Subject: Small writing robot for our teaching lab

Hello,

Our university robotics lab needs a small wheeled robot with a five-axis arm that holds a marker and writes on a sheet on the floor, moving on between letters. Students program it, watch it write and repair it. We build five a year ourselves with hand tools and keep few spares, so we want few kinds of part.

Without moving its base it should write capitals 40 mm high, with the marker within 20° of upright. Our usual marker is 17 mm across, 124 mm long and weighs about 20 g; other makes run from 15 to 18.5 mm across. On the floor it should reach 0.2 m/s and cross flat cables 5 mm thick. It must pass between bench legs 230 mm apart and weigh no more than 2.5 kg, so that one person can lift it with one hand.

It carries our pocket computer on its dock: 84 × 161 × 29 mm, 310 g, 12 V, 6 W, with the USB and power sockets in the rear end. Leave at least two USB sockets free for students' sensors. Our chargers take 11.1 V packs. One pack should last an hour at a mean draw of 20 W.

Students are not gentle. Allow for 4 N upward at the marker's tip, 19 N forward or back when the tip catches, a 20 N sideways knock on the pen's holder, and 50 N from a finger on any switch. We need a stop control that makes every drive dead at once but leaves the computer running, so that the log survives.

It is used indoors on dry, level floors at room temperature.

Regards,
Robotics teaching lab

---

**What a letter and a knock ask**

A 40 mm letter needs 40 mm of fore-and-aft travel at floor level with little lean. The arm's own weight sets the continuous torque; a caught tip and a side knock set the strength. Five robots a year rule out moulds and press tools. Few spares means one motor for every axis.

**Base: four driven wheels or two and a castor**

I estimate the weight at 1.9 kg (18.6 N), 45 mm behind the front axle, so the front wheels carry 13.6 N and the rear 5.1 N.

| Option | Friction needed to cross a 5 mm cable | Result |
|---|---|---|
| Two driven wheels, 25 mm castor | castor must be pulled with 1.33 × 5.1 = 6.8 N; 6.8 / 13.6 = 0.50 | loses on smooth floor |
| Four driven 110 mm wheels, skid-steered | about 0.32 | chosen |

Skid steering scrubs the wheels, so the base turns only between letters. Even at a friction of 1, a front wheel asks 6.8 N × 0.055 m = 0.37 N·m.

The wheels are 165 mm apart lengthwise and 202 mm over their outer faces.

**One servo for nine axes**

The arm weighs about 535 g. At the far end of writing its centre is 134 mm ahead of the shoulder: 0.535 × 9.81 × 0.134 = 0.70 N·m. I load a servo continuously to a fifth of stall.

- XM430-W210, 3.0 N·m at stall: 0.60 N·m, too little.
- XM430-W350, 4.1 N·m at stall: 0.82 N·m, chosen.

The W350 turns at 43 rpm on 11.1 V, so 0.2 m/s needs wheels of at least 89 mm. At 110 mm they give 0.25 m/s and leave room under the deck for the battery.

Each servo has its encoder and driver inside and shares one data bus.

**Which joint comes first**

A turntable under the arm is the usual first joint. It would hang the whole arm on one servo's output bearing: 0.70 N·m of tilt, where about 0.4 is allowed. It would need a slewing bearing.

I start with shoulder pitch instead, where a fork holds the servo on both sides. The order is shoulder pitch, shoulder swing, forearm roll, wrist yaw, wrist pitch. Of the five, only the roll joint hangs on its own bearing, and with the pen lifted it carries about 0.2 N·m.

Shoulder and wrist pitch move the tip in and out; the other three joints move it sideways. With the pen leaning up to 20° either way, the tip reaches the floor from 217 to 286 mm ahead of the shoulder.

**Pressing the pen on the paper**

A sprung pen slide would add a moving piece and its play. I clamp the marker fast and let the servos' position loops give. They yield an estimated 1 mm per 0.3 N, so aiming 3 mm below the sheet presses with about 1 N. This is to be tested.

**Forks and brackets**

Four equal forks join the pitch, swing and yaw joints. Each is 38 mm inside, with its axis 28 mm from the web's outer face. One leg is screwed to the servo's horn, the other to an idler ring in the servo's back.

A caught tip puts 19 N × 0.195 m = 3.7 N·m on the forearm's fork. Over legs 40 mm apart that is 93 N. It bends the web 14.3 mm from the screws, where 19.6 mm of width is left: 93 × 14.3 / 13.1 mm³ = about 100 MPa. Aluminium 5052-H32 yields near 190 MPa. A printed fork would have to be far thicker, and plastic is some 35 times less stiff.

Two end brackets hold the swing and yaw servos by their tails. One side bracket holds the roll servo lying across the arm. In all three the servo sits on a bent tab, and the leg holes are drilled from that tab, so the bends' scatter does not move the axis.

**Materials and processes at five robots a year**

| Piece | Material | Process | What it asks of the shape |
|---|---|---|---|
| Deck | PETG | filament printing, top down | flat top; posts and fences on the underside |
| Wheels, 4 | PETG | filament printing, flat | flat inner face |
| Pen holder | ABS | filament printing, cup mouth up | marker ribs upright |
| Hinge brackets, 4 | 5052-H32, 2 mm | laser, two bends, ground ramp | 2 mm inside bend radius |
| End brackets, 2; side bracket, 1 | 5052-H32, 2 mm | laser, bend, drill in a jig | tab as the drilling datum |
| Junction board | FR4, 1.6 mm | etched and drilled | connectors on one side |

A 3 mm aluminium deck would weigh 96 cm³ × 2.7 = 259 g and still need separate posts. The 5.4 mm PETG deck is 220 g at most and includes them.

**Power, stop and leads**

Nine servos at stall draw 9 × 2.3 = 20.7 A. The path is battery (11.1 V, to suit the lab's chargers), 25 A fuse, 30 A relay, then a 2.5 A fuse for each servo. Of the relay and fuses, the model has only some board holes yet. The latching stop button opens the relay's coil. The computer has its own 12 V, 1 A converter ahead of that relay and runs on.

A four-port hub takes the servo bus adapter in one socket and leaves three free.

Every servo has its own lead from the board. The arm's loom is tied to three forks and passes the joints close to their axes. The wrist's leads have free loops on the left.

**Building and repair**

1. Screw the wheel servos under the deck and the shoulder servo on top; fit switches, board, battery and converter.
2. Screw three of the forks to their brackets, then build the arm outward, servo by servo; the forearm's fork goes onto the roll servo's horn. A fork snaps over the horn's boss and holds itself while it is screwed.
3. Plug in the leads; fit holder, marker, computer and hub.
4. Fit the wheels last. The front ones stand in the way of a screwdriver at the shoulder, so they also come off for repairs there.

The battery comes out from below after its strap is opened.

**Check against the brief**

| Target | Verdict |
|---|---|
| Five-axis arm | met |
| 40 mm capitals, lean within 20° | met: 69 mm of travel |
| Markers 15 to 18.5 mm | met up to 18 mm: 21 mm bore, two ribs and a set screw; 18.5 mm to be tested, with 0.1 mm to spare in a printed bore, to be widened if it binds |
| 0.2 m/s | met: 0.25 m/s at 11.1 V, unloaded; at 0.2 m/s each wheel still has about 0.7 N·m, twice what a turn asks |
| Cross 5 mm cables | to be tested: needs friction of 0.32 from bare PETG wheels, or else rubber tyres |
| 230 mm gap | met: 202 mm |
| 2.5 kg | 1.9 kg estimated; to be weighed |
| Computer carried, two free USB sockets | met: three sockets free |
| One hour at 20 W | on rated capacity 11.1 V × 2.2 Ah / 20 W = 1.2 h; to be tested, as the hour needs 82% of it before the shutdown at 10.5 V |
| 4 N up at the tip | missed at the roll bearing: 4 × 0.161 m = 0.64 N·m, less about 0.15 from the arm's weight, against 0.4 |
| 19 N, tip caught | forearm's fork holds in bending: 100 of 190 MPa; other brackets and pen holder still to be worked out; missed at the roll bearing: 3.7 N·m |
| 20 N side knock | while writing, servos hold at up to 2.8 of 3.8 N·m; missed at the roll bearing: 3.3 N·m; the forks' webs, twisted by the horn's leg alone, need a sum before release |
| 50 N on a switch | met: about 10 MPa in the deck; PETG yields near 45 |
| Stop with computer running | by circuit yes: the relay cuts all nine servos, and the computer is fed ahead of it; open until the relay is modelled |
| Few kinds of part | met: one servo for nine axes, one fork for four joints, one wheel |
| Five a year, hand tools | met for assembly: no moulds or press tools, only a drilling jig; the lab must say whether it can print, laser-cut and bend; not costed |

The roll bearing is the main weak spot. Normal writing stays within its limit but the brief's knocks do not, so the roll joint must get a second bearing that takes the caught tip's 3.7 N·m and the arm's weight. It would lengthen the forearm, so the shoulder's torque has to be worked out again; until it is fitted, a bad knock can ruin the roll servo.

Other points are open too. No joint has a brake, so the arm sinks when the stop is pressed; if tests show that it pinches a hand, a spring must carry it. Each gearbox has about a quarter of a degree of backlash, which shows in the strokes. Fully stretched, the arm takes all of the shoulder's working torque. Leaning back 60°, the shoulder's fork would pass 2 mm from the computer and press a finger caught there with 3.8 N·m / 0.016 m = about 240 N. The servo's firmware therefore stops the shoulder at 10° back. There the fork's rear corner is 28 × sin 10° + 12 × cos 10° = 17 mm behind the axis, and the computer begins at 20 mm. What leans over the computer is 30 mm above it, and a finger needs 25 mm. Only the round ends of the fork's legs face the computer's edge; their gap of 8 mm stays the same as they turn, and two pins keep the computer from sliding into it. A new shoulder servo must be given this limit before it is fitted. The limit works only in the servo's position mode: a student's program that changes the mode lifts it, and the 240 N are back. The shoulder must therefore stay in that mode, and fingers must keep off the computer's front edge while a new program is tried. A dead arm can still be pushed past the limit by hand. Rules don't close this hazard: the shoulder needs a fixed stop at 10° back that withstands the servo's stall on a full pack: 4.1 × 12.6 V / 12 V = 4.3 N·m. Writing leans the arm forward only and loses nothing.

The model that follows still has the single roll bearing and lacks the fixed shoulder stop, the relay and the fuses, all of which hold up its release.

design.py (build123d, millimetres) builds the pieces and their assembly, and ends with product, the parts list, where each made piece names the folder of its shop programs. Its other words: bodies: what moves as one, the first standing still; joins: how the copies of a body hold; joints: a tree, each at 0 in the pose drawn; flexible: thin and springy; rolls: how it runs on the floor; cables: drawn only; order: each copy with the way it comes from, and how far; show: about six seconds of the product at work; along: threaded on before the wire is fixed; in_place: wound, tied or threaded where it sits; yearly: how many are made in a year; spec: the ratings, loads, sizes and flows of such a product; drives: what moves each axis; tools: tool points with their payload. Part 1 of 2:

FILE: design.py
"""Robo-calligrapher: a skid-steered deck with a five-axis servo arm that writes with a marker. It faces -y."""
import math

from build123d import *


# Servo, Dynamixel XM430: output along z, the case's long end toward -y
SERVO_W, SERVO_L, SERVO_D, SERVO_NOSE = 28.5, 46.5, 34, 11.25
SERVO_TAIL = SERVO_L - SERVO_NOSE
SERVO_CORNER, SERVO_SEAM, SERVO_THREAD, RUN_OUT = 2, 9.5, 3, 0.5
SIDE_ROWS, HOLE_PAIR, END_PITCH = (4, 28), 12, 16
CORNER_PITCH, CORNER_ROWS, CORNER_SINK, CORNER_SINK_D = 22, (8, -32), 2.5, 4.7
HORN_D, HORN_PROUD, HORN_T, HORN_PCD, HORN_THREAD = 20.5, 2, 3.5, 16, 2  # horn HN12-N101: no screw may go in deeper than 2
BOSS_D, BOSS_H, SHAFT_D, SHAFT_L = 8, 1.8, 6, 10
HORN_FACE = SERVO_D / 2 + HORN_PROUD
HORN_RECESS = HORN_T - HORN_PROUD + 0.1
SOCKET_X, SOCKET_Y = 8, -18  # bus sockets in the servo's back
M2, M2_5 = 2, 2.5
M2_PITCH, M2_5_PITCH = 0.4, 0.45
M2_CLEAR, M2_5_CLEAR, PILOT_D = 2.2, 2.7, 8.2
M2_FREE, M2_5_FREE, PILOT_FREE = 2.4, 2.9, 8.4  # holes that are printed
LEAD_IN = 0.5  # chamfer on printed seats and bed edges
CASE_THREAD, BACK_THREAD = 16, 9

# Brackets: the web's outer face on z = 0, the legs up
SHEET, BEND_R, BRACKET_W = 2, 2, 24
FORK_PLAY, END_SCREW_L, HORN_SCREW_L = 0.3, 5, 4  # the screws draw the legs of end and side bracket onto the servo
WASHER_D, WASHER_T = {M2: 4.4, M2_5: 5.5}, 0.3  # captive spring washers
HINGE_REACH, HINGE_WINDOW_D, HINGE_WINDOW_AT = 28, 6, 17
# A ramp inside the tip of the horn's leg rides up the horn's boss: the fork springs open by 1.8 (60 N, 110 MPa) and snaps shut round it
RAMP_L, RAMP_ANGLE = 2.7, 30
RAMP_DEEP = RAMP_L * math.tan(math.radians(RAMP_ANGLE))
END_REACH, END_LAP, END_CORNER = 45, 3.5, 3
# An end bracket takes both rows of the servo's side holes: its eight screws grip 9 N m by friction, twice the servo's stall torque
END_ROWS = [END_REACH - row for row in SIDE_ROWS]
END_HEIGHT = END_ROWS[0] + END_LAP
SIDE_GAP, ROLL_OFFSET, SIDE_EAR, SIDE_LOW, SIDE_KNEE, SIDE_CORNER = 18, -18, 4, 9.5, 20, 2
SIDE_AXIS_Z = SIDE_GAP + SERVO_W / 2
SIDE_HOLE_Y = ROLL_OFFSET - CORNER_ROWS[1]
# In end and side bracket the servo seats on a tab bent up from the web; the legs are drilled from that seat after bending
TAB_W, TAB_FLAT = 16, 0.5
END_SEAT = END_REACH - SERVO_TAIL
SCREW_ANGLES, DOWEL_ANGLES, ALL_ANGLES = (45, 135, 225, 315), (90, 270), range(0, 360, 45)
DOWEL_D, DOWEL_L, DOWEL_GRIP = 2, 4, 0.04

# Idler set HN12-I101, the servo maker's: a ring like the horn runs on a hollow cap, whose two hooks clip into the cable passage in the servo's back
CAP_BORE, CAP_STEM_D, CAP_D, CAP_FLANGE_D, CAP_FLANGE_T, CAP_PLAY = 6.4, 8, 10, 12, 1, 0.06
HOOK_W, HOOK_L, HOOK_BARB, HOOK_NOSE, PASSAGE_DEEP = 3, 6, 0.4, 1.6, 7
IDLER_HOLE_D = 2.6  # takes up the scatter of the fork's two bends

# Wheels and deck: the front axle on y = 0
WHEEL_D, WHEEL_W, WHEEL_HUB_T, WHEEL_HUB_D, WHEEL_DISH_D, WHEEL_EDGE, WHEEL_BLEND = 110, 11, 4, 24, 98, 2, 8
WHEEL_SCREW_L = 6  # goes 1.7 into the horn
NOTCHES, NOTCH_R, NOTCH_DEEP = 24, 2, 1.5
WHEELBASE, FRONT_TURN, REAR_TURN = 165, 30, 75
DECK_T, DECK_W, DECK_REAR_W, DECK_FRONT, DECK_STEP, DECK_REAR, DECK_CORNER = 5.4, 176, 164, -4, 108, 183, 1.5
AXLE_Z = WHEEL_D / 2
DECK_Z = AXLE_Z + SERVO_W / 2
DECK_TOP = DECK_Z + DECK_T
WHEEL_SERVO_X = DECK_W / 2 - SERVO_D / 2
FENCE_T, FENCE_H, FENCE_PLAY, SINK_D = 2, 2.4, 0.3, 5.6  # fences locate the servos and the battery
LEAD_SLOT_AT, LEAD_SLOT = (82.5, 45.5), (6, 12)  # passes the adapter's plug

SHOULDER_Y = 22
SHOULDER_PITCH, FOREARM_ROLL, WRIST_YAW, WRIST_PITCH = 27, -4, 1, -21

# Pen holder, from the wrist's pitch axis
BLOCK_W, BLOCK_WALL, BLOCK_BACK, BLOCK_FRONT, BLOCK_EDGE, POCKET_PLAY = 45, 3.4, 23, 43, 3, 0.5
PEN_Y, CUP_D, CUP_RISE, CUP_L, CUP_ROOF, CUP_EDGE, CUP_VENT_D = 79, 30, 12.8, 50, 9, 3, 8
BLOCK_H, CUP_TOP = SERVO_W + 2 * BLOCK_WALL, SERVO_W / 2 + CUP_RISE
LAND_W, LAND_PLAY = 18, 0.3  # under the servo's end, for two more screws; it prints on supports, and its rough face takes up the play
WEB_T, WEB_ROOT_W, GUSSET_T, GUSSET_TIP_H, RIB_EDGE, RIB_BLEND = 6, 38, 8, 15, 2.5, 2.5
MARKER_D, MARKER_L, NOSE_L, NIB_L, NIB_D = 17, 92, 28, 4, 4
# A set screw in the cup's left side presses a marker of 15 to 18.5 across against two ribs
CUP_BORE, CUP_MOUTH, VEE_ANGLE, CLAMP_Z = 21, 3, 50, -2
SET_SCREW_D, SET_SCREW_L, SET_INSERT_D, SET_INSERT_L, SET_INSERT_SUNK = 4, 8, 5, 4, 0.2

# On the deck
BOX_X, BOX_W, BOX_H, BOX_FRONT, BOX_SEAM, BOX_REAR, BOX_CORNER, BOX_GAP = -10.5, 84, 29, 42, 144, 203, 4, 1.4
LAMP_D, LAMP_INSET = 11, (10, 8)
PAD, PAD_ROWS = (70, 20, 2), (62, 164)
BOX_PIN_D, BOX_PIN_L, BOX_PIN_PITCH = 3, 12, 20  # behind the shoulder servo, they keep the computer out of the fork's way
USB_PORT_X, DC_PORT_X = 6, -14
HUB_X, HUB_FRONT, HUB_W, HUB_L, HUB_H, HUB_EDGE, HUB_PORTS, HUB_PORT_PITCH, HUB_LEAD_X = 60, 107, 29, 88, 18, 2.5, 3, 21, -4
USB_W, USB_H, USB_L, JACK_D = 12, 4.5, 9, 5.5  # USB type A, and DC jack 5.5 x 2.1
ADAPTER_NECK, ADAPTER_BODY, ADAPTER_HEAD = (18, 27, 11), (29, 31, 16), (35, 11, 17)
ADAPTER_WALL, ADAPTER_SOCKET_Y, DSUB_POSTS = 1.5, 51, 25  # D-sub DE-9
HUB_PAD, HUB_PAD_ROWS, ADAPTER_PAD = (20, 16, 2), (121, 174), (20, 20, 3)  # clear of the wheel servo's screws
USB_Z = DECK_TOP + HUB_PAD[2] + HUB_H / 2
LABEL, LABEL_Z = (14, 17, 0.2), -2

# Facing up in the deck, left of the computer and behind the arm
SWITCH_BODY, SWITCH_DEEP, SWITCH_BARB, SWITCH_PITCH = (19, 12.7, 11), 17, 0.6, 7  # rocker switch KCD1
SWITCH_AT, SWITCH_PANEL, SWITCH_RECESS, SWITCH_PLAY = (-63, 87), 2.4, (17, 26), 0.4
STOP_AT, STOP_D, STOP_PITCH, STOP_THREAD, STOP_BLOCK, STOP_TABS, STOP_PINS = (-68, 116), 16, 1, 12, (14, 24), 30, 7  # stop button for a 16 mm panel hole
STOP_COLLAR, STOP_STEM, STOP_KNOB, STOP_NUT = (19, 4), (10, 14), (24, 9), (19, 3)

# Under the deck
BATTERY, BATTERY_Y, BATTERY_PLAY = (34, 78, 26), 139, 1.5
STRAP_Y, STRAP_W, STRAP_T = 134, 16, 1.5
CONVERTER, CONVERTER_AT, CONVERTER_PAD = (24, 46, 14), (-34, 127), (20, 36, 2)
SADDLES, SADDLE, SADDLE_TUNNEL = ((-34, 172), (27, 4)), (5, 9, 4.2), (3, 1.8)  # anchor the computer's cord and the arm's loom
BOARD, BOARD_Y, BOARD_HOLES, BOARD_CORNER = (92, 60, 1.6), 64, (84, 52), 2
POST_D, POST_H, INSERT_D, INSERT_L, INSERT_HOLE_L = 8, 5, 3.5, 4, 6
# Connectors: pins, pitch, board hole, header length, width and height, plug cap's height
JST_EH3 = (3, 2.5, 0.95, 10, 3.8, 6, 2)
JST_EH2 = (2, 2.5, 1, 7.5, 3.8, 6, 2)
JST_VH2 = (2, 3.96, 1.7, 7.9, 8.5, 10.9, 5.6)
JST_PH2 = (2, 2, 0.75, 5.9, 4.5, 6, 2)
XT60 = (2, 7.2, 4.5, 15.5, 8.1, 12, 8)
MOLEX_SPOX3 = (3, 2.5, 0.9, 9.9, 4.9, 6, 2)  # the adapter's socket, Molex 22-03-5035
HEADER_WALL, HEADER_FLOOR, KEY_W, PLUG_GRIP = 0.7, 1.5, 1.2, 0.04  # contacts and locking ribs left out
PACK_VOLTS = 11.1
# On the board: x, y and the angle that the part is turned by
BUS_COUNT, BUS_PITCH, BUS_Y = 10, 7.5, -22
BUS_HEADERS = [((k - (BUS_COUNT - 1) / 2) * BUS_PITCH, BUS_Y, -90) for k in range(BUS_COUNT)]
SUPPLY_HEADER, SWITCH_HEADER, STOP_HEADER, BATTERY_HEADER = (41, -2, 90), (29, 24.5, 0), (41, 9, 90), (-32, 7, 180)
FUSE_AT, FUSE_PINS, FUSE_HOLE = (-26, 20, 0), (9.92, 3.4), 1.78  # Keystone 3568
CAPACITOR_AT, CAPACITOR_PITCH, CAPACITOR_HOLE = (-41, -9, -90), 3.5, 0.8
RELAY_AT, RELAY_PINS = (12, 8, 180), ((15.2, 8.9, 1.6), (17.74, -8.9, 1.6), (2.54, 5.1, 1.1), (2.54, -5.1, 1.1))  # Rayex L90AS: x, y, hole
WIRE_D, POWER_WIRE_D, CORD_D, CORD_PLUG_L = 1.4, 3.2, 3.4, 18  # 21 AWG, 14 AWG, and the sheathed cords
LOOM_W, LOOM_H = 4 * WIRE_D, 3 * WIRE_D  # four leads of three wires
TIE_D, TIE_W, TIE_T, TIE_HEAD, TIE_TAIL = 4.8, 2, 0.8, 3, 12
LEG_TIE_W = BRACKET_W / 2 - math.sqrt(HINGE_WINDOW_D ** 2 - TIE_W ** 2) / 2  # from a fork's window to the edge of its leg

UP = (Align.CENTER, Align.CENTER, Align.MIN)
DOWN = (Align.CENTER, Align.CENTER, Align.MAX)


def on_horn(angles):
    """Places on the horn's bolt circle."""
    return [(HORN_PCD / 2 * math.cos(math.radians(a)), HORN_PCD / 2 * math.sin(math.radians(a))) for a in angles]


def frame(origin, y_dir, z_dir):
    return Location(Plane(origin=origin, x_dir=Vector(y_dir).cross(Vector(z_dir)), z_dir=z_dir))


def facing(origin, z_dir):
    return Location(Plane(origin=origin, z_dir=z_dir))


def on_board(x, y, angle):
    return Pos(x, y) * Rot(0, 0, angle)


def spot(place, x=0, y=0, z=0):
    return (place * Pos(x, y, z)).position


def way(place, x, y, z):
    return spot(place, x, y, z) - place.position


def pins_of(kind):
    pins, pitch = kind[:2]
    return [(k - (pins - 1) / 2) * pitch for k in range(pins)]


def plug_depth(kind):
    return kind[5] - HEADER_FLOOR


def keyed_outline(kind, grip=0):
    """The section of a plug's nose, with its key."""
    length, width = kind[3:5]
    with BuildSketch(mode=Mode.PRIVATE) as outline:
        Rectangle(length - 2 * HEADER_WALL + grip, width - 2 * HEADER_WALL + grip)
        Rectangle(KEY_W, width / 2, align=(Align.CENTER, Align.MIN))
    return outline.sketch


def channel(inside, height):
    """A bracket's section, across its bends."""
    with BuildSketch(Plane.XZ, mode=Mode.PRIVATE) as section:
        Rectangle(inside + 2 * SHEET, height, align=(Align.CENTER, Align.MIN))
        fillet(section.vertices().group_by(Axis.Y)[0], BEND_R + SHEET)
        with Locations((0, SHEET)):
            RectangleRounded(inside, 2 * height, BEND_R, align=(Align.CENTER, Align.MIN), mode=Mode.SUBTRACT)
    return section.sketch


def seat_tab(height):
    """The section of a tab that is bent up from the web's -y edge."""
    with BuildSketch(Plane.YZ, mode=Mode.PRIVATE) as section:
        with Locations((-BRACKET_W / 2, 0)):
            Rectangle(TAB_FLAT + BEND_R + SHEET, height, align=(Align.MAX, Align.MIN))
        fillet(section.vertices().group_by(Axis.Y)[0].sort_by(Axis.X)[0], BEND_R + SHEET)
        with Locations((-BRACKET_W / 2 - TAB_FLAT - BEND_R, SHEET)):
            RectangleRounded(BRACKET_W, 2 * height, BEND_R, align=(Align.MIN, Align.MIN), mode=Mode.SUBTRACT)
    return section.sketch


# Holes of the servo case, each with z pointing out of the case
SIDE_HOLES = [facing((s * SERVO_W / 2, -y, z * HOLE_PAIR / 2), (s, 0, 0)) for y in SIDE_ROWS for s in (1, -1) for z in (1, -1)]
END_HOLES = [facing((x * END_PITCH / 2, -SERVO_TAIL, z * HOLE_PAIR / 2), (0, -1, 0)) for x in (1, -1) for z in (1, -1)]
CORNER_HOLES = [facing((x * CORNER_PITCH / 2, y, z * SERVO_D / 2), (0, 0, z)) for z in (1, -1) for y in CORNER_ROWS for x in (1, -1)]
SERVO_BACK = frame((0, 0, -SERVO_D / 2), (0, 1, 0), (0, 0, -1))
IDLER_SEAT = SERVO_BACK * Pos(0, 0, -HORN_RECESS)
SOCKETS = {s: frame((s * SOCKET_X, SOCKET_Y, -SERVO_D / 2), (1, 0, 0), (0, 0, -1)) for s in (1, -1)}

# Chassis: front right (+x), front left, rear right, rear left
CORNERS = [(1, 0), (-1, 0), (1, WHEELBASE), (-1, WHEELBASE)]
WHEEL_SERVOS = [frame((s * WHEEL_SERVO_X, y, AXLE_Z), (0, 1 if y else -1, 0), (s, 0, 0)) for s, y in CORNERS]
WHEEL_HORNS = [Pos(s * WHEEL_SERVO_X, y, AXLE_Z) * Rot(REAR_TURN if y else FRONT_TURN, 0, 0) * frame((0, 0, 0), (0, 1, 0), (s, 0, 0)) * Rot(0, 0, 45) for s, y in CORNERS]
WHEEL_SERVO_HOLES = [(s * WHEEL_SERVO_X + x * HOLE_PAIR / 2, y - row if y else row) for s, y in CORNERS for row in SIDE_ROWS for x in (1, -1)]
SHOULDER_HOLES = [(x * HOLE_PAIR / 2, SHOULDER_Y + y * END_PITCH / 2) for x in (1, -1) for y in (1, -1)]
POSTS = [(x * BOARD_HOLES[0] / 2, BOARD_Y + y * BOARD_HOLES[1] / 2) for x in (1, -1) for y in (1, -1)]
BOX_PINS = [(s * BOX_PIN_PITCH / 2, BOX_FRONT - (BOX_PIN_D + DOWEL_GRIP) / 2) for s in (1, -1)]
CLAMP = facing((0, -PEN_Y, CLAMP_Z), (-1, 0, 0))  # on the pen's axis, z toward the set screw


def make_deck():
    with BuildPart() as deck:
        with BuildSketch() as plan:
            with Locations((0, DECK_FRONT)):
                Rectangle(DECK_W, DECK_STEP - DECK_FRONT, align=(Align.CENTER, Align.MIN))
                Rectangle(DECK_REAR_W, DECK_REAR - DECK_FRONT, align=(Align.CENTER, Align.MIN))
            fillet(plan.vertices(), DECK_CORNER)
        extrude(amount=DECK_T)
        # Fences round the servos' inner corners and at the battery's ends
        back, tail = WHEEL_SERVO_X - SERVO_D / 2 - FENCE_PLAY, SERVO_TAIL + FENCE_PLAY
        with BuildSketch():
            for s, y in CORNERS:
                e = -1 if y else 1
                leg = [(back - FENCE_T, 0), (back, 0), (back, tail), (WHEEL_SERVO_X, tail), (WHEEL_SERVO_X, tail + FENCE_T), (back - FENCE_T, tail + FENCE_T)]
                Polygon(*[(s * u, y + e * v) for u, v in leg][::s * e], align=None)
            with Locations((0, BATTERY_Y)), GridLocations(0, BATTERY[1] + 2 * BATTERY_PLAY + FENCE_T, 1, 2):
                Rectangle(BATTERY[0] - 2 * FENCE_T, FENCE_T)
        extrude(amount=-FENCE_H)
        chamfer(deck.edges().group_by(Axis.Z)[0], LEAD_IN)
        # Posts for the junction board
        with Locations(*POSTS):
            Cylinder(POST_D / 2, POST_H, align=DOWN)
        with Locations(*[facing((x, y, -POST_H), (0, 0, -1)) for x, y in POSTS]):
            CounterSinkHole(INSERT_D / 2, (INSERT_D + LEAD_IN) / 2, INSERT_HOLE_L, 90)
        # The main switch snaps into a panel that is thinned from below
        with Locations(SWITCH_AT):
            Box(*SWITCH_RECESS, DECK_T - SWITCH_PANEL, align=UP, mode=Mode.SUBTRACT)
            Box(SWITCH_BODY[1] + SWITCH_PLAY, SWITCH_BODY[0] + SWITCH_PLAY, DECK_T, align=UP, mode=Mode.SUBTRACT)
        with Locations((*STOP_AT, DECK_T)):
            CounterSinkHole((STOP_D + SWITCH_PLAY) / 2, (STOP_D + SWITCH_PLAY) / 2 + LEAD_IN, DECK_T, 90)
        with Locations(*[(x, y, DECK_T) for x, y in BOX_PINS]):
            CounterSinkHole(BOX_PIN_D / 2, (BOX_PIN_D + LEAD_IN) / 2, DECK_T, 90)
        # Saddles for cable ties
        with Locations(*SADDLES):
            Box(*SADDLE, align=DOWN)
            Box(SADDLE[0], *SADDLE_TUNNEL, align=DOWN, mode=Mode.SUBTRACT)
        # Slots for the battery strap and the adapter's lead
        with BuildSketch():
            with Locations((0, STRAP_Y)), GridLocations(BATTERY[0] + STRAP_T + 1, 0, 2, 1):
                Rectangle(STRAP_T + 1, STRAP_W + 1)
            with Locations(LEAD_SLOT_AT):
                RectangleRounded(*LEAD_SLOT, 1)
        extrude(amount=DECK_T, mode=Mode.SUBTRACT)
        with Locations(*[(x, y, DECK_T) for x, y in WHEEL_SERVO_HOLES], *[facing((x, y, 0), (0, 0, -1)) for x, y in SHOULDER_HOLES]):
            CounterSinkHole(M2_5_FREE / 2, SINK_D / 2, DECK_T, 90)
    return deck.part


def make_wheel():
    rim, dish, hub, bore = WHEEL_D / 2, WHEEL_DISH_D / 2, WHEEL_HUB_D / 2, PILOT_FREE / 2
    with BuildPart() as wheel:
        with BuildSketch(Plane.XZ) as section:
            with BuildLine():
                Polyline((dish, WHEEL_W), (rim, WHEEL_W), (rim, 0), (bore, 0), (bore, WHEEL_HUB_T), (hub, WHEEL_HUB_T))
                TangentArc((hub, WHEEL_HUB_T), (dish, WHEEL_W), tangent=(1, 0))
            make_face()
            fillet(section.vertices().group_by(Axis.Y)[-1].sort_by(Axis.X)[0], WHEEL_BLEND)
            fillet(section.vertices().group_by(Axis.X)[-1].sort_by(Axis.Y)[-1], WHEEL_EDGE)
            chamfer(section.vertices().group_by(Axis.Y)[0], LEAD_IN)
        revolve(axis=Axis.Z)
        with PolarLocations(rim - NOTCH_DEEP + NOTCH_R, NOTCHES, 180 / NOTCHES):
            Cylinder(NOTCH_R, WHEEL_W, align=UP, mode=Mode.SUBTRACT)
        with Locations(*on_horn(SCREW_ANGLES)):
            Hole(M2_FREE / 2)
    return wheel.part


def make_pen_holder():
    cup_bottom = CUP_TOP - CUP_L
    with BuildPart() as holder:
        with Locations((0, -(BLOCK_BACK + BLOCK_FRONT) / 2, 0)):
            Box(BLOCK_W, BLOCK_FRONT - BLOCK_BACK, BLOCK_H)
        fillet(holder.edges() - holder.edges().group_by(Axis.Y)[-1], BLOCK_EDGE)
        with BuildSketch(Plane.XY.offset(cup_bottom)):
            with Locations((0, -PEN_Y)):
                Circle(CUP_D / 2)
        extrude(amount=CUP_L)
        fillet(holder.edges().group_by(Axis.Z)[-1], CUP_EDGE)
        fillet(holder.edges().group_by(Axis.Z)[0], CUP_EDGE)
        # Web, and the gusset across it, blended into the block and into each other
        for root, tip, tip_y in (((WEB_ROOT_W, WEB_T), (CUP_D - 1, WEB_T), PEN_Y), ((GUSSET_T, BLOCK_H - 1), (GUSSET_T, GUSSET_TIP_H), PEN_Y - CUP_D / 2 + 1)):
            with BuildSketch(Plane.XZ.offset(BLOCK_FRONT - BLOCK_EDGE)):
                RectangleRounded(*root, RIB_EDGE)
            with BuildSketch(Plane.XZ.offset(tip_y)):
                RectangleRounded(*tip, RIB_EDGE)
            loft(ruled=True)
        roots = holder.edges().filter_by_position(Axis.Y, -BLOCK_FRONT, BLOCK_EDGE - BLOCK_FRONT, inclusive=(True, False))
        roots = roots.filter_by(lambda e: abs(e.center().X) <= GUSSET_T / 2 + 0.1 or (abs(e.center().Z) <= WEB_T / 2 + 0.1 and abs(e.center().X) <= WEB_ROOT_W / 2))
        crossings = holder.edges().filter_by(lambda e: math.hypot(abs(e.center().X) - GUSSET_T / 2, abs(e.center().Z) - WEB_T / 2) < 0.1)
        fillet(roots + crossings, RIB_BLEND)
        # Pocket for the servo's end, which is screwed to the upper wall and to a land on the lower one
        with BuildSketch(Plane.XZ.offset(BLOCK_BACK)):
            with Locations((0, -POCKET_PLAY / 2)):
                Rectangle(SERVO_D + POCKET_PLAY, SERVO_W + POCKET_PLAY)
            with Locations((0, -SERVO_W / 2 - LAND_PLAY)):
                Rectangle(LAND_W, POCKET_PLAY, align=(Align.CENTER, Align.MAX), mode=Mode.SUBTRACT)
        extrude(amount=SERVO_TAIL - BLOCK_BACK, mode=Mode.SUBTRACT)
        chamfer(holder.faces().sort_by(Axis.Y)[-1].inner_wires()[0].edges(), LEAD_IN)
        with Locations((0, -SIDE_ROWS[1], BLOCK_H / 2)), GridLocations(HOLE_PAIR, 0, 2, 1):
            Hole(M2_5_FREE / 2, BLOCK_H)
        # Bore for the marker: two ribs begin behind a lead-in
        with BuildSketch(Plane.XY.offset(cup_bottom)):
            with Locations((0, -PEN_Y)):
                Circle(CUP_BORE / 2)
                with PolarLocations(CUP_BORE / 2, 2, -VEE_ANGLE, 2 * VEE_ANGLE, endpoint=True):
                    Circle((CUP_BORE - MARKER_D) / 2, mode=Mode.SUBTRACT)
        extrude(amount=CUP_L - CUP_ROOF, mode=Mode.SUBTRACT)
        with Locations((0, -PEN_Y, cup_bottom)):
            Cone(CUP_BORE / 2 + LEAD_IN, CUP_BORE / 2 + LEAD_IN - CUP_MOUTH, CUP_MOUTH, align=UP, mode=Mode.SUBTRACT)
            Cylinder(CUP_VENT_D / 2, CUP_L, align=UP, mode=Mode.SUBTRACT)
        with Locations(CLAMP):
            Cylinder(SET_INSERT_D / 2, CUP_D / 2, align=UP, mode=Mode.SUBTRACT)
    return holder.part


def make_hinge_bracket():
    """The horn's leg lies toward -x, the idler's toward +x."""
    with BuildPart() as hinge:
        extrude(channel(2 * HORN_FACE, HINGE_REACH + BRACKET_W / 2), amount=BRACKET_W / 2, both=True)
        with BuildSketch(Plane.YZ):
            Rectangle(BRACKET_W, HINGE_REACH, align=(Align.CENTER, Align.MIN))
            with Locations((0, HINGE_REACH)):
                Circle(BRACKET_W / 2)
                Circle(PILOT_D / 2, mode=Mode.SUBTRACT)
                with Locations(*on_horn(ALL_ANGLES)):
                    Circle(M2_CLEAR / 2, mode=Mode.SUBTRACT)
            with Locations((0, HINGE_REACH - HINGE_WINDOW_AT)):
                Circle(HINGE_WINDOW_D / 2, mode=Mode.SUBTRACT)
        extrude(amount=HORN_FACE + SHEET, both=True, mode=Mode.INTERSECT)
        with BuildSketch(Plane.YZ.offset(HORN_FACE)):
            with Locations((0, HINGE_REACH)), Locations(*on_horn(SCREW_ANGLES)):
                Circle(IDLER_HOLE_D / 2)
        extrude(amount=SHEET, mode=Mode.SUBTRACT)
        with BuildSketch(Plane.XZ):
            with Locations((-HORN_FACE, HINGE_REACH + BRACKET_W / 2)):
                Polygon((0, 0), (-RAMP_DEEP, 0), (0, -RAMP_L), align=None)
        extrude(amount=BRACKET_W / 2, both=True, mode=Mode.SUBTRACT)
        Hole(PILOT_D / 2)
        with Locations(*on_horn(ALL_ANGLES)):
            Hole(M2_CLEAR / 2)
    return hinge.part


def make_end_bracket():
    with BuildPart() as bracket:
        extrude(channel(SERVO_W + FORK_PLAY, END_HEIGHT), amount=BRACKET_W / 2, both=True)
        fillet(bracket.edges().filter_by(Axis.X).group_by(Axis.Z)[-1], END_CORNER)
        with Locations(Plane.YZ), Locations(*[(0, z) for z in END_ROWS]), GridLocations(HOLE_PAIR, 0, 2, 1):
            Hole(M2_5_CLEAR / 2)
        extrude(seat_tab(END_SEAT), amount=TAB_W / 2, both=True)
        Hole(PILOT_D / 2)
        with Locations(*on_horn(SCREW_ANGLES)):
            Hole(M2 / 2)
        with Locations(*on_horn(DOWEL_ANGLES)):
            Hole(DOWEL_D / 2)
    return bracket.part


# The side bracket's flange (y, z) keeps clear of the forearm's fork and rises to an ear on the servo's tail
SIDE_TOP = SIDE_AXIS_Z + CORNER_PITCH / 2 + SIDE_EAR
SIDE_FLANGE = [(SIDE_HOLE_Y + SIDE_EAR, 0), (SIDE_HOLE_Y + SIDE_EAR, SIDE_TOP), (SIDE_HOLE_Y - SIDE_EAR, SIDE_TOP),
               (SIDE_HOLE_Y - SIDE_EAR, SIDE_KNEE), (-BRACKET_W / 2, SIDE_LOW), (-BRACKET_W / 2, 0)]


def make_side_bracket():
    with BuildPart() as bracket:
        extrude(channel(SERVO_D + FORK_PLAY, SIDE_TOP), amount=SIDE_HOLE_Y + SIDE_EAR, both=True)
        with BuildSketch(Plane.YZ) as flange:
            Polygon(*SIDE_FLANGE, align=None)
            fillet(flange.vertices().filter_by(lambda v: v.Y > SHEET), SIDE_CORNER)
            with Locations((SIDE_HOLE_Y, SIDE_AXIS_Z)), GridLocations(0, CORNER_PITCH, 1, 2):
                Circle(M2_5_CLEAR / 2, mode=Mode.SUBTRACT)
        extrude(amount=(SERVO_D + FORK_PLAY) / 2 + SHEET, both=True, mode=Mode.INTERSECT)
        extrude(seat_tab(SIDE_GAP), amount=TAB_W / 2, both=True)
        Hole(PILOT_D / 2)
        with Locations(*on_horn(SCREW_ANGLES)):
            Hole(M2 / 2)
        with Locations(*on_horn(DOWEL_ANGLES)):
            Hole(DOWEL_D / 2)
    return bracket.part


HEADERS = [*[(JST_EH3, at) for at in BUS_HEADERS], (JST_EH2, SUPPLY_HEADER), (JST_VH2, SWITCH_HEADER), (JST_PH2, STOP_HEADER), (XT60, BATTERY_HEADER)]


def make_junction_board():
    with BuildPart() as board:
        with BuildSketch():
            RectangleRounded(*BOARD[:2], BOARD_CORNER)
            with GridLocations(*BOARD_HOLES, 2, 2):
                Circle(M2_5_CLEAR / 2, mode=Mode.SUBTRACT)
            for kind, at in HEADERS:
                with Locations(on_board(*at)), GridLocations(kind[1], 0, kind[0], 1):
                    Circle(kind[2] / 2, mode=Mode.SUBTRACT)
            with Locations(on_board(*FUSE_AT)), GridLocations(*FUSE_PINS, 2, 2):
                Circle(FUSE_HOLE / 2, mode=Mode.SUBTRACT)
            with Locations(on_board(*CAPACITOR_AT)), GridLocations(CAPACITOR_PITCH, 0, 2, 1):
                Circle(CAPACITOR_HOLE / 2, mode=Mode.SUBTRACT)
            for x, y, hole in RELAY_PINS:
                with Locations(on_board(*RELAY_AT) * Pos(x, y)):
                    Circle(hole / 2, mode=Mode.SUBTRACT)
        extrude(amount=BOARD[2])
    return board.part


# Bought units

def make_servo_case():
    middle = (0, SERVO_NOSE - SERVO_L / 2)
    with BuildPart() as case:
        with BuildSketch():
            with Locations(middle):
                RectangleRounded(SERVO_W, SERVO_L, SERVO_CORNER)
        extrude(amount=SERVO_D / 2, both=True)
        chamfer(case.edges().group_by(Axis.Z)[0] + case.edges().group_by(Axis.Z)[-1], 0.4)
        # Seams between gear cover, middle and back
        with BuildSketch(Plane.XY.offset(SERVO_SEAM), Plane.XY.offset(-SERVO_SEAM)):
            with Locations(middle):
                Rectangle(SERVO_W + 2, SERVO_L + 2)
                RectangleRounded(SERVO_W - 0.6, SERVO_L - 0.6, SERVO_CORNER - 0.3, mode=Mode.SUBTRACT)
        extrude(amount=0.2, both=True, mode=Mode.SUBTRACT)
        with Locations((0, 0, SERVO_D / 2)):
            Cylinder(HORN_D / 2 + 0.25, HORN_RECESS, align=DOWN, mode=Mode.SUBTRACT)
            Cylinder(SHAFT_D / 2 + 0.03, HORN_RECESS + SHAFT_L, align=DOWN, mode=Mode.SUBTRACT)
        with Locations(*SIDE_HOLES, *END_HOLES):
            Cylinder(M2_5 / 2, SERVO_THREAD + RUN_OUT, align=DOWN, mode=Mode.SUBTRACT)
        for holes, depth in ((CORNER_HOLES[:4], CASE_THREAD), (CORNER_HOLES[4:], BACK_THREAD)):
            with Locations(*holes):
                Cylinder(CORNER_SINK_D / 2, CORNER_SINK, align=DOWN, mode=Mode.SUBTRACT)
                Cylinder(M2_5 / 2, depth, align=DOWN, mode=Mode.SUBTRACT)
        # Back: the cable cover's seam, the idler's recess, the cable passage with its ledge, and two bus sockets
        with BuildSketch(Plane(SERVO_BACK)):
            with Locations((0, SOCKET_Y - 3)):
                RectangleRounded(SERVO_W - 4, 16.6, 1.3)
                RectangleRounded(SERVO_W - 4.6, 16, 1, mode=Mode.SUBTRACT)
        extrude(amount=-0.8, mode=Mode.SUBTRACT)
        with Locations(SERVO_BACK):
            Cylinder(HORN_D / 2 + 0.25, HORN_RECESS, align=DOWN, mode=Mode.SUBTRACT)
        with Locations(IDLER_SEAT):
            Cylinder((CAP_STEM_D + CAP_PLAY) / 2, PASSAGE_DEEP, align=DOWN, mode=Mode.SUBTRACT)
            with Locations((0, 0, HOOK_NOSE - HOOK_L)):
                Cylinder(CAP_D / 2, PASSAGE_DEEP - HOOK_L + HOOK_NOSE, align=DOWN, mode=Mode.SUBTRACT)
        for socket in SOCKETS.values():
            extrude(socket * keyed_outline(JST_EH3), amount=-plug_depth(JST_EH3), mode=Mode.SUBTRACT)
        # Window of the status lamp
        with Locations((0, SERVO_NOSE, -SERVO_SEAM - 4)):
            Box(8, 1, 3, mode=Mode.SUBTRACT)
    return case.part


def make_servo_horn():
    with BuildPart() as horn:
        with Locations((0, 0, HORN_FACE)):
            Cylinder(HORN_D / 2, HORN_T, align=DOWN)
            Cylinder(BOSS_D / 2, BOSS_H, align=UP)
        chamfer(horn.edges().filter_by(GeomType.CIRCLE).group_by(Axis.Z)[-1], 0.3)
        with Locations((0, 0, HORN_FACE - HORN_T)):
            Cylinder(SHAFT_D / 2, SHAFT_L, align=DOWN)
        with Locations(*[(x, y, HORN_FACE) for x, y in on_horn(ALL_ANGLES)]):
            Cylinder(M2 / 2, HORN_THREAD + RUN_OUT, align=DOWN, mode=Mode.SUBTRACT)
        # Head of the centre screw
        with BuildSketch(Plane.XY.offset(HORN_FACE + BOSS_H)):
            Circle(2.6)
            Circle(2.25, mode=Mode.SUBTRACT)
            RegularPolygon(1, 6, major_radius=False)
        extrude(amount=-1.5, mode=Mode.SUBTRACT)
    return horn.part


def make_idler_ring():
    """Its face is z = 0."""
    with BuildPart() as ring:
        Cylinder(HORN_D / 2, HORN_T, align=DOWN)
        chamfer(ring.edges().group_by(Axis.Z)[-1], 0.3)
        CounterBoreHole((CAP_D + CAP_PLAY) / 2, CAP_FLANGE_D / 2 + 0.1, CAP_FLANGE_T + 0.2)
        with Locations(*on_horn(ALL_ANGLES)):
            Hole(M2 / 2, HORN_THREAD + RUN_OUT)
    return ring.part


def make_idler_cap():
    """The shoulder that seats in the servo's back is z = 0."""
    bore, stem, journal, flange = CAP_BORE / 2, CAP_STEM_D / 2, CAP_D / 2, CAP_FLANGE_D / 2
    top, ledge = HORN_RECESS + HORN_PROUD - 0.1, HOOK_NOSE - HOOK_L
    with BuildPart() as cap:
        with BuildSketch(Plane.XZ):
            Polygon((bore, -HOOK_L), (stem - HOOK_BARB, -HOOK_L), (stem + HOOK_BARB, ledge), (stem, ledge), (stem, 0), (journal, 0), (journal, top - CAP_FLANGE_T),
                    (flange, top - CAP_FLANGE_T), (flange, top), (bore, top), align=None)
        revolve(axis=Axis.Z)
        # Two hooks are left of the stem's end
        with Locations((0, 0, -1)), GridLocations(0, HOOK_W + CAP_D, 1, 2):
            Box(CAP_D, CAP_D, HOOK_L, align=DOWN, mode=Mode.SUBTRACT)
    return cap.part


def make_marker_barrel():
    with BuildPart() as barrel:
        Cylinder(MARKER_D / 2, MARKER_L, align=DOWN)
        chamfer(barrel.edges().group_by(Axis.Z)[-1], 1)
    return barrel.part


def make_marker_nose():
    with BuildPart() as nose:
        with BuildSketch(Plane.XZ):
            Polygon((0, 0), (0, 2 - NOSE_L), (NIB_D / 2, 2 - NOSE_L), (NIB_D / 2, -NOSE_L), (3.5, -NOSE_L), (5.5, -12), (7, -8), (MARKER_D / 2, -4), (MARKER_D / 2, 0), align=None)
        revolve(axis=Axis.Z)
    return nose.part


def make_marker_nib():
    with BuildPart() as nib:
        with Locations((0, 0, 2)):
            Cylinder(NIB_D / 2, NIB_L + 2, align=DOWN)
        fillet(nib.edges().group_by(Axis.Z)[0], NIB_D / 2 - 0.2)
    return nib.part


def make_computer():
    length = BOX_SEAM - BOX_FRONT - BOX_GAP / 2
    with BuildPart() as computer:
        Box(BOX_W, length, BOX_H, align=(Align.CENTER, Align.MIN, Align.MIN))
        fillet(computer.edges().filter_by(Axis.Z).group_by(Axis.Y)[0], BOX_CORNER)
        chamfer(computer.edges().group_by(Axis.Z)[-1], 0.6)
        with Locations((BOX_W / 2 - LAMP_INSET[0], LAMP_INSET[1], BOX_H)):
            Cylinder(LAMP_D / 2, 2, align=DOWN, mode=Mode.SUBTRACT)
    return computer.part


def make_computer_lamp():
    with BuildPart() as lamp:
        Cylinder(LAMP_D / 2, 2.2, align=UP)
    return lamp.part


def make_dock():
    length = BOX_REAR - BOX_SEAM
    with BuildPart() as dock:
        with Locations((0, BOX_GAP / 2, 0)):
            Box(BOX_W, length - BOX_GAP / 2, BOX_H, align=(Align.CENTER, Align.MIN, Align.MIN))
        fillet(dock.edges().filter_by(Axis.Z).group_by(Axis.Y)[-1], BOX_CORNER)
        chamfer(dock.edges().group_by(Axis.Z)[-1], 0.6)
        with Locations((0, 0, BOX_H / 2)):
            Box(BOX_W - 6, BOX_GAP, BOX_H - 6)
        with BuildSketch(Plane.XZ.offset(-length)):
            with Locations((USB_PORT_X, BOX_H / 2)):
                Rectangle(USB_W, USB_H)
            with Locations((DC_PORT_X, BOX_H / 2)):
                Circle(JACK_D / 2)
        extrude(amount=USB_L, mode=Mode.SUBTRACT)
    return dock.part


def make_hub():
    """The mouth of its front socket is the origin."""
    with BuildPart() as hub:
        Box(HUB_W, HUB_L, HUB_H, align=(Align.CENTER, Align.MIN, Align.CENTER))
        fillet(hub.edges(), HUB_EDGE)
        with BuildSketch(Plane.XY.offset(HUB_H / 2)):
            with Locations((0, HUB_L / 2)), GridLocations(0, HUB_PORT_PITCH, 1, HUB_PORTS):
                Rectangle(USB_W + 1, USB_H + 1)
                with Locations((0, 1)):
                    Rectangle(USB_W - 1, 1.8, mode=Mode.SUBTRACT)
                with Locations((-9, 0)):
                    Circle(1)
        extrude(amount=-USB_L, mode=Mode.SUBTRACT)
        with BuildSketch(Plane.XZ):
            Rectangle(USB_W, USB_H)
        extrude(amount=-USB_L, mode=Mode.SUBTRACT)
    return hub.part


ADAPTER_L = ADAPTER_NECK[1] + ADAPTER_BODY[1] + ADAPTER_HEAD[1]
ADAPTER_SOCKET = frame((ADAPTER_BODY[0] / 2, -ADAPTER_SOCKET_Y, 0), (0, 0, 1), (1, 0, 0))
ADAPTER_BOARD = (USB_W, ADAPTER_L - ADAPTER_WALL, 1.6)


def make_adapter_shell():
    with BuildPart() as shell:
        y = 0
        for width, length, height in (ADAPTER_NECK, ADAPTER_BODY, ADAPTER_HEAD):
            with BuildSketch(Plane.XZ.offset(y)):
                RectangleRounded(width, height, 2)
            extrude(amount=length)
            y += length
        with BuildSketch(Plane.XZ):
            Rectangle(USB_W, USB_H)
        extrude(amount=ADAPTER_BOARD[1], mode=Mode.SUBTRACT)
        with Locations((-2, -ADAPTER_NECK[1] - ADAPTER_BODY[1] / 2, 0)):
            Box(22, ADAPTER_BODY[1] - 2 * ADAPTER_WALL, ADAPTER_BODY[2] - 2 * ADAPTER_WALL, mode=Mode.SUBTRACT)
        extrude(ADAPTER_SOCKET * keyed_outline(MOLEX_SPOX3), amount=-plug_depth(MOLEX_SPOX3), mode=Mode.SUBTRACT)
    return shell.part


def make_adapter_board():
    with BuildPart() as board:
        Box(*ADAPTER_BOARD, align=(Align.CENTER, Align.MAX, Align.CENTER))
        Box(USB_W, 2 * USB_L, USB_H)
        with Locations((-2, -ADAPTER_NECK[1] - ADAPTER_BODY[1] / 2, 0)):
            Box(22, ADAPTER_BODY[1] - 2 * ADAPTER_WALL, ADAPTER_BOARD[2])
            with Locations((4, 0, 0)), GridLocations(0, 13, 1, 2):
                Box(7, 9, 2.6, align=UP)
    return board.part


def make_adapter_lamp():
    with BuildPart() as lamp:
        Cylinder(2.5, 5, align=UP)
        fillet(lamp.edges().group_by(Axis.Z)[-1], 2)
    return lamp.part


def make_adapter_dsub():
    with BuildPart() as dsub:
        with BuildSketch():
            RectangleRounded(DSUB_POSTS + 6, 12.5, 1)
        extrude(amount=0.8)
        with BuildSketch() as shroud:
            Trapezoid(19, 9, 80, rotation=180)
            fillet(shroud.vertices(), 2.4)
            offset(amount=-0.5, mode=Mode.SUBTRACT)
            with Locations((0, 1.42)), GridLocations(2.77, 0, 5, 1):
                Circle(0.5)
            with Locations((0, -1.42)), GridLocations(2.77, 0, 4, 1):
                Circle(0.5)
            with GridLocations(DSUB_POSTS, 0, 2, 1):
                RegularPolygon(2.4, 6, major_radius=False, rotation=30)
                Circle(1.2, mode=Mode.SUBTRACT)
        extrude(amount=6)
    return dsub.part


def make_pad(size):
    with BuildPart() as pad:
        Box(*size, align=UP)
    return pad.part


def make_battery():
    with BuildPart() as battery:
        Box(*BATTERY, align=DOWN)
        fillet(battery.edges().filter_by(Axis.Y), 2)
    return battery.part


def make_converter():
    with BuildPart() as converter:
        Box(*CONVERTER, align=DOWN)
        fillet(converter.edges().filter_by(Axis.Z), 2)
    return converter.part


def make_battery_strap():
    """A closed loop round battery and deck."""
    with BuildPart() as strap:
        with BuildSketch(Plane.XZ):
            with Locations((0, (DECK_T - BATTERY[2]) / 2)):
                RectangleRounded(BATTERY[0] + 2 * STRAP_T, BATTERY[2] + DECK_T + 2 * STRAP_T, STRAP_T)
                Rectangle(BATTERY[0], BATTERY[2] + DECK_T, mode=Mode.SUBTRACT)
        extrude(amount=STRAP_W / 2, both=True)
    return strap.part


def make_switch():
    with BuildPart() as switch:
        Box(21, 15, 2, align=UP)
        Box(SWITCH_BODY[0] - 4, *SWITCH_BODY[1:], align=DOWN)
        with GridLocations(SWITCH_PITCH, 0, 2, 1):
            Box(0.8, 4.8, SWITCH_DEEP, align=DOWN)
        # A spring arm with a barb at each end
        end, panel, deep = SWITCH_BODY[0] / 2, SWITCH_PANEL, SWITCH_BODY[2]
        with BuildSketch(Plane.XZ):
            Polygon((end - 2, -deep), (end, -deep), (end + SWITCH_BARB, -panel), (end, -panel), (end, -0.5), (end - 0.7, -0.5), (end - 0.7, 1 - deep), (end - 2, 1 - deep), align=None)
            mirror(about=Plane.YZ)
        extrude(amount=4, both=True)
        with BuildSketch(Plane.XZ):
            Polygon((-8.3, 2), (8.3, 2), (8.3, 5), (0, 3.2), (-8.3, 3), align=None)
        extrude(amount=5, both=True)
    return switch.part


def make_stop_button():
    """The panel's face is z = 0."""
    with BuildPart() as button:
        Cylinder(STOP_COLLAR[0] / 2, STOP_COLLAR[1], align=UP)
        Cylinder(STOP_STEM[0] / 2, STOP_STEM[1], align=UP)
        Cylinder(STOP_D / 2, STOP_THREAD, align=DOWN)
        Cylinder(STOP_BLOCK[0] / 2, STOP_BLOCK[1], align=DOWN)
        with GridLocations(STOP_PINS, 0, 2, 1):
            Box(0.5, 2.8, STOP_TABS, align=DOWN)
    return button.part


def make_stop_knob():
    with BuildPart() as knob:
        Cylinder(STOP_KNOB[0] / 2, STOP_KNOB[1], align=UP)
        fillet(knob.edges().group_by(Axis.Z)[-1], STOP_KNOB[1] / 2)
    return knob.part


def make_stop_nut():
    with BuildPart() as nut:
        with BuildSketch():
            RegularPolygon(STOP_NUT[0] / 2, 6, major_radius=False)
            Circle(STOP_D / 2, mode=Mode.SUBTRACT)
        extrude(amount=-STOP_NUT[1])
    return nut.part


def make_header(kind):
    hole, length, width, height = kind[2:6]
    with BuildPart() as header:
        Box(length, width, height, align=UP)
        extrude(Pos(0, 0, height) * keyed_outline(kind), amount=-plug_depth(kind), mode=Mode.SUBTRACT)
        with Locations(*[(x, 0) for x in pins_of(kind)]):
            Cylinder(hole / 2 - 0.1, BOARD[2] + 1.4, align=DOWN)
    return header.part


def make_plug(kind):
    """The socket's mouth is z = 0; the wires leave toward +z."""
    length, width, _, cap = kind[3:]
    with BuildPart() as plug:
        extrude(keyed_outline(kind, PLUG_GRIP), amount=-plug_depth(kind))
        chamfer(plug.edges().group_by(Axis.Z)[0], 0.3)
        Box(length - 0.5, width, cap, align=UP)
    return plug.part


def make_cable_tie():
    """Round two leads, with its tail left on."""
    with BuildPart() as tie:
        with BuildSketch():
            Circle(TIE_D / 2 + TIE_T)
            Circle(TIE_D / 2, mode=Mode.SUBTRACT)
            with Locations((TIE_D / 2, 0)):
                Rectangle(TIE_HEAD, TIE_HEAD, align=(Align.MIN, Align.CENTER))
                Rectangle(TIE_TAIL, TIE_T, align=(Align.MIN, Align.CENTER))
        extrude(amount=TIE_W / 2, both=True)
    return tie.part


def make_anchor_tie(width, height):
    """Round a bar of that width and the cable below it; the bar's top is z = 0."""
    with BuildPart() as tie:
        with BuildSketch(Plane.XZ):
            with Locations((0, -height / 2)):
                RectangleRounded(width + 2 * TIE_T, height + 2 * TIE_T, TIE_T)
                Rectangle(width, height, mode=Mode.SUBTRACT)
            with Locations((width / 2, -height)):
                Rectangle(TIE_HEAD, TIE_HEAD, align=(Align.MIN, Align.MIN))
        extrude(amount=TIE_W / 2, both=True)
    return tie.part


def make_usb_plug():
    with BuildPart() as plug:
        with BuildSketch():
            RectangleRounded(USB_W + 4, USB_H + 3.5, 2)
        extrude(amount=CORD_PLUG_L)
        Box(USB_W + PLUG_GRIP, USB_H + PLUG_GRIP, USB_L, align=DOWN)
    return plug.part


def make_dc_plug():
    with BuildPart() as plug:
        Cone(5, 3.5, CORD_PLUG_L, align=UP)
        Cylinder((JACK_D + PLUG_GRIP) / 2, USB_L, align=DOWN)
    return plug.part


def make_cap_screw(d, length):
    """ISO 4762."""
    head_d, key = {M2: (3.8, 1.5), M2_5: (4.5, 2)}[d]
    with BuildPart() as screw:
        Cylinder(head_d / 2, d, align=UP)
        Cylinder(d / 2, length, align=DOWN)
        chamfer(screw.edges().group_by(Axis.Z)[0] + screw.edges().group_by(Axis.Z)[-1], d / 10)
        with BuildSketch(Plane.XY.offset(d)):
            RegularPolygon(key / 2, 6, major_radius=False)
        extrude(amount=-0.55 * d, mode=Mode.SUBTRACT)
    return screw.part


def make_washer_screw(d, length):
    """With its captive spring washer pressed flat."""
    with BuildPart() as screw:
        with Locations((0, 0, WASHER_T)):
            add(make_cap_screw(d, length))
        Cylinder(WASHER_D[d] / 2, WASHER_T, align=UP)
    return screw.part


def make_set_screw():
    """ISO 4026."""
    with BuildPart() as screw:
        Cylinder(SET_SCREW_D / 2, SET_SCREW_L, align=DOWN)
        chamfer(screw.edges().group_by(Axis.Z)[0], 0.5)
        with BuildSketch():
            RegularPolygon(1, 6, major_radius=False)
        extrude(amount=-2.3, mode=Mode.SUBTRACT)
    return screw.part


def make_countersunk_screw(length):
    """ISO 10642, M2.5."""
    with BuildPart() as screw:
        Cone(M2_5 / 2, SINK_D / 2, (SINK_D - M2_5) / 2, align=DOWN)
        Cylinder(M2_5 / 2, length, align=DOWN)
        with BuildSketch():
            RegularPolygon(0.75, 6, major_radius=False)
        extrude(amount=-1.1, mode=Mode.SUBTRACT)
    return screw.part


def make_dowel(d, length):
    """ISO 8752, as it sits in its hole."""
    with BuildPart() as dowel:
        Cylinder((d + DOWEL_GRIP) / 2, length, align=UP)
        chamfer(dowel.edges().filter_by(GeomType.CIRCLE), d / 10)
        Hole(0.3 * d)
    return dowel.part


def make_sleeve(outside, bore, length):
    """A heat-set insert or a spacer ring."""
    with BuildPart() as sleeve:
        Cylinder(outside / 2, length, align=DOWN)
        Hole(bore / 2)
    return sleeve.part


# The arm's links, each with its origin on its joint: x to the right, y to the rear, z up when the arm is straight
LINK_L = HINGE_REACH + END_REACH
FOOT = Pos(0, SHOULDER_Y, DECK_TOP + SERVO_TAIL)
SHOULDER = FOOT * Rot(SHOULDER_PITCH, 0, 0)
UPPER_ARM = SHOULDER * Pos(0, 0, LINK_L)
ELBOW = UPPER_ARM * Pos(ROLL_OFFSET, 0, HINGE_REACH + SIDE_AXIS_Z)
FOREARM = ELBOW * Rot(0, FOREARM_ROLL, 0)
FOREARM_END = FOREARM * Pos(0, -HORN_FACE - HINGE_REACH, 0)
WRIST = FOREARM_END * Rot(0, 0, WRIST_YAW)
KNUCKLE = WRIST * Pos(0, -LINK_L, 0)
HAND = KNUCKLE * Rot(WRIST_PITCH, 0, 0)
MARKER = HAND * Pos(0, -PEN_Y, CUP_TOP - CUP_ROOF)
TIP = spot(MARKER, z=-MARKER_L - NOSE_L - NIB_L)

# How the five servos lie in their links
O = (0, 0, 0)
LIES = [frame(O, (0, 0, 1), (-1, 0, 0)), frame(O, (0, 0, 1), (0, -1, 0)), frame(O, (-1, 0, 0), (0, -1, 0)), frame(O, (0, 1, 0), (0, 0, 1)), frame(O, (0, 1, 0), (1, 0, 0))]
ARM_SERVOS = [link * lie for link, lie in zip((FOOT, UPPER_ARM, ELBOW, WRIST, HAND), LIES)]
ARM_HORNS = [link * lie for link, lie in zip((SHOULDER, UPPER_ARM, FOREARM, FOREARM_END, KNUCKLE), LIES)]
SERVOS = WHEEL_SERVOS + ARM_SERVOS
A1, A2, A3, A4, A5 = range(4, 9)
HINGED = (A1, A2, A4, A5)
FORKS = [(WHEEL_HORNS + ARM_HORNS)[k] for k in HINGED]
HINGES = [fork * frame((0, HINGE_REACH, 0), (1, 0, 0), (0, -1, 0)) for fork in FORKS]
END_BRACKETS = [SERVOS[k] * frame((0, -END_REACH, 0), (0, 0, 1), (0, 1, 0)) for k in (A2, A4)]
SIDE_BRACKET = UPPER_ARM * frame((0, 0, HINGE_REACH), (1, 0, 0), (0, 0, 1))
DOWELLED = [END_BRACKETS[0], SIDE_BRACKET, END_BRACKETS[1]]
CASE_SCREWS = [(k, hole) for k in range(9) for hole in CORNER_HOLES[:2 if k == A3 else 4]]  # longer ones through its bracket replace A3's other two
SIDE_SEATS = [SERVOS[A3] * hole for hole in CORNER_HOLES[2:4] + CORNER_HOLES[6:]]
LEG = FORK_PLAY / 2 + SHEET
# Screws into the horns: eight through each fork's leg, and eight through the web of the forearm's fork
HORN_SCREWS = [place * Pos(x, y, HORN_FACE + SHEET) for place in (*FORKS, ARM_HORNS[2]) for x, y in on_horn(ALL_ANGLES)]
PAIRED = (0, 1, 3)  # the forks that stand back to back with a bracket

# Electrics
COMPUTER = Pos(BOX_X, BOX_FRONT, DECK_TOP + PAD[2])
DOCK = Pos(BOX_X, BOX_SEAM, DECK_TOP + PAD[2])
USB_PLUG, DC_PLUG = (DOCK * frame((x, BOX_REAR - BOX_SEAM, BOX_H / 2), (0, 0, 1), (0, 1, 0)) for x in (USB_PORT_X, DC_PORT_X))
HUB = Pos(HUB_X, HUB_FRONT, USB_Z)
ADAPTER_MIDDLE = HUB_FRONT - ADAPTER_NECK[1] - ADAPTER_BODY[1] / 2
PACK = Pos(0, BATTERY_Y, DECK_Z)
SUPPLY = Pos(*CONVERTER_AT, DECK_Z - CONVERTER_PAD[2])
CORD_SADDLE, LOOM_SADDLE = Pos(*SADDLES[0], DECK_Z), Pos(*SADDLES[1], DECK_Z) * Rot(0, 0, 180)
SWITCH = Pos(*SWITCH_AT, DECK_TOP) * Rot(0, 0, 90)
STOP = Pos(*STOP_AT, DECK_TOP)
JUNCTION = frame((0, BOARD_Y, DECK_Z - POST_H), (0, 1, 0), (0, 0, -1))

HEADER_PLACES = [JUNCTION * Pos(0, 0, BOARD[2]) * on_board(*at) for _, at in HEADERS]
BOARD_PLUGS = [place * Pos(0, 0, kind[5]) for place, (kind, _) in zip(HEADER_PLACES, HEADERS)]
SUPPLY_PLUG, SWITCH_PLUG, STOP_PLUG, BATTERY_PLUG = BOARD_PLUGS[BUS_COUNT:]
ON_BUS = ["adapter", 2, 0, A1, A2, A3, A4, A5, 1, 3]  # what each bus header feeds, from right to left
BUS_PLUGS = dict(zip(ON_BUS, BOARD_PLUGS))
SERVO_PLUGS = [place * SOCKETS[s] for place, s in zip(SERVOS, (-1, -1, 1, -1, 1, 1, -1, -1, 1))]
# Ties hold the loom on the idler's leg of the first three forks, through its window; y runs out along the arm, z into the fork
LEG_TIES = [hinge * frame((HORN_FACE, s * (BRACKET_W - LEG_TIE_W) / 2, HINGE_REACH - HINGE_WINDOW_AT), (0, 0, -s), (-1, 0, 0)) for hinge, s in zip(HINGES, (1, 1, -1))]
ADAPTER_PLUG = HUB * ADAPTER_SOCKET


def copies(name, index, each):
    """The names in one of several like sets, counted from 0."""
    return [f"{name}-{index * each + k + 1}" for k in range(each)]


def tapped(place, d, pitch, start, end):
    return {"male": False, "d": d, "pitch": pitch, "from": spot(place, z=-start), "to": spot(place, z=-end)}


def servo(k):
    return [f"Servo case-{k + 1}", f"Servo horn-{k + 1}"]


def case_screws(k):
    return [f"Case screw-{n + 1}" for n, (owner, _) in enumerate(CASE_SCREWS) if owner == k]


def plug(k):
    return f"Bus plug-{k + 1}"


def idler(n):
    return [f"Idler cap-{n + 1}", f"Idler ring-{n + 1}"]


def with_case(k):
    """All that is fast to a servo's case."""
    return [servo(k)[0], *case_screws(k), plug(k), *(idler(HINGED.index(k))[:1] if k in HINGED else [])]


def with_fork(n):
    """A hinge bracket and all that is fast to its legs and web."""
    web = copies("Web screw", PAIRED.index(n), 4) if n in PAIRED else copies("Horn screw", len(FORKS), 8)
    return [f"Hinge bracket-{n + 1}", servo(HINGED[n])[1], idler(n)[1], *copies("Horn screw", n, 8), *copies("Idler screw", n, 4), *web]


def put(names, place=Location(), toward=(0, 0, 1), travel=30):
    return {"put": [names] if isinstance(names, str) else names, "from": way(place, *toward), "travel": travel}


def unit_steps(k):
    """A servo as it comes from its maker; one that will carry a fork gets its idler clipped on."""
    clipped = [put(idler(HINGED.index(k)), SERVOS[k] * SERVO_BACK)] if k in HINGED else []
    return {"group": f"servo {k + 1}", "steps": [{"put": servo(k)}, put(case_screws(k), SERVOS[k]), *clipped]}


def link_steps(n, bracket):
    """A hinge bracket, dowelled and screwed back to back with the next servo's bracket."""
    pair = PAIRED.index(n)
    return {"group": f"link {n + 1}", "steps": [
        {"put": [bracket]}, put(copies("Dowel", pair, 2), HINGES[n]), put(f"Hinge bracket-{n + 1}", HINGES[n]), put(copies("Web screw", pair, 4), HINGES[n], travel=50)]}


def fork_steps(n, moved, sign):
    """Fork and servo slide together until the leg snaps onto the horn's boss; then both legs are screwed down."""
    return [put(moved, FORKS[n], (0, sign, 0), 60), put(copies("Horn screw", n, 8), FORKS[n]), put(copies("Idler screw", n, 4), FORKS[n] * SERVO_BACK)]


def side_steps(names, place, toward):
    """Screws in pairs, from one side and from the other."""
    return [put(names[0::4] + names[1::4], place, toward), put(names[2::4] + names[3::4], place, tuple(-v for v in toward))]


# Cables pass through stations: a body, a frame with z along the lead and x across its wires, and the wires' pitch there

def along(body, link, *points):
    """Points of a route; a fourth number fans the wires out to that pitch."""
    return [(body, spot(link, *p[:3]), p[3] if len(p) > 3 else WIRE_D) for p in points]


def hanging(*points):
    return along("chassis", Location(), *points)


def laid(start, route, end):
    """The stations from one to another; the wires twist evenly on the way."""
    points = [start[1].position, *[p for _, p, _ in route], end[1].position]
    frames, across = [], way(start[1], 1, 0, 0)
    for a, b, c in zip(points, points[1:], points[2:]):
        tangent = ((b - a).normalized() + (c - b).normalized()).normalized()
        across -= tangent * across.dot(tangent)
        frames.append(Location(Plane(origin=b, x_dir=across, z_dir=tangent)))
    arrives = way(end[1].inverse(), *across)
    twist = -math.degrees(math.atan2(arrives.Y, arrives.X)) / (len(route) + 1)
    return [start, *[(body, place * Rot(0, 0, twist * (k + 1)), pitch) for k, ((body, _, pitch), place) in enumerate(zip(route, frames))], end]


def out_of(plug, kind=JST_EH3, body="chassis"):
    return body, plug * Pos(0, 0, kind[6]), kind[1]


def into(plug, kind=JST_EH3, body="chassis"):
    return body, plug * Pos(0, 0, kind[6]) * Rot(180, 0, 0), kind[1]


def lead(stations, wires=(-1, 0, 1), d=WIRE_D):
    """One cable for each wire, from terminal to terminal."""
    return [{"d": d, "finish": "black rubber", "through": [[body, spot(place, k * pitch), way(place, 0, 0, 1)] for body, place, pitch in stations]} for k in wires]


def held(body, tie, depth):
    """The loom's station in a tie."""
    return body, tie * frame((0, 0, -depth - LOOM_H / 2), (1, 0, 0), (0, 1, 0)), WIRE_D


def abreast(stations, slot):
    """One lead's stations in the loom."""
    return [(body, place * Pos(0, slot * WIRE_D), pitch) for body, place, pitch in stations]


def arm_lead(k, body, below, trunk, beyond):
    """From the board by the route below the deck into the loom's stations, and from them by the route beyond to the servo."""
    return lead(laid(out_of(BUS_PLUGS[k]), below, trunk[0]) + trunk[1:-1] + laid(trunk[-1], beyond, into(SERVO_PLUGS[k], body=body)))


def looped(slot, side, before, after):
    """A lead's stations through the loom, and through the forearm's loop by the routes before and after its cable tie."""
    trunk, (gathered, tied) = abreast(LOOM, slot), abreast([GATHERED, ON_FOREARM], side)
    return trunk[:-1] + laid(trunk[-1], before, gathered)[:-1] + laid(gathered, after, tied)


# The loom is tied to the deck and to three forks, and passes each joint close to its axis, on the idler's side and outside the fork's sweep
ON_DECK = held("chassis", LOOM_SADDLE, SADDLE[2])
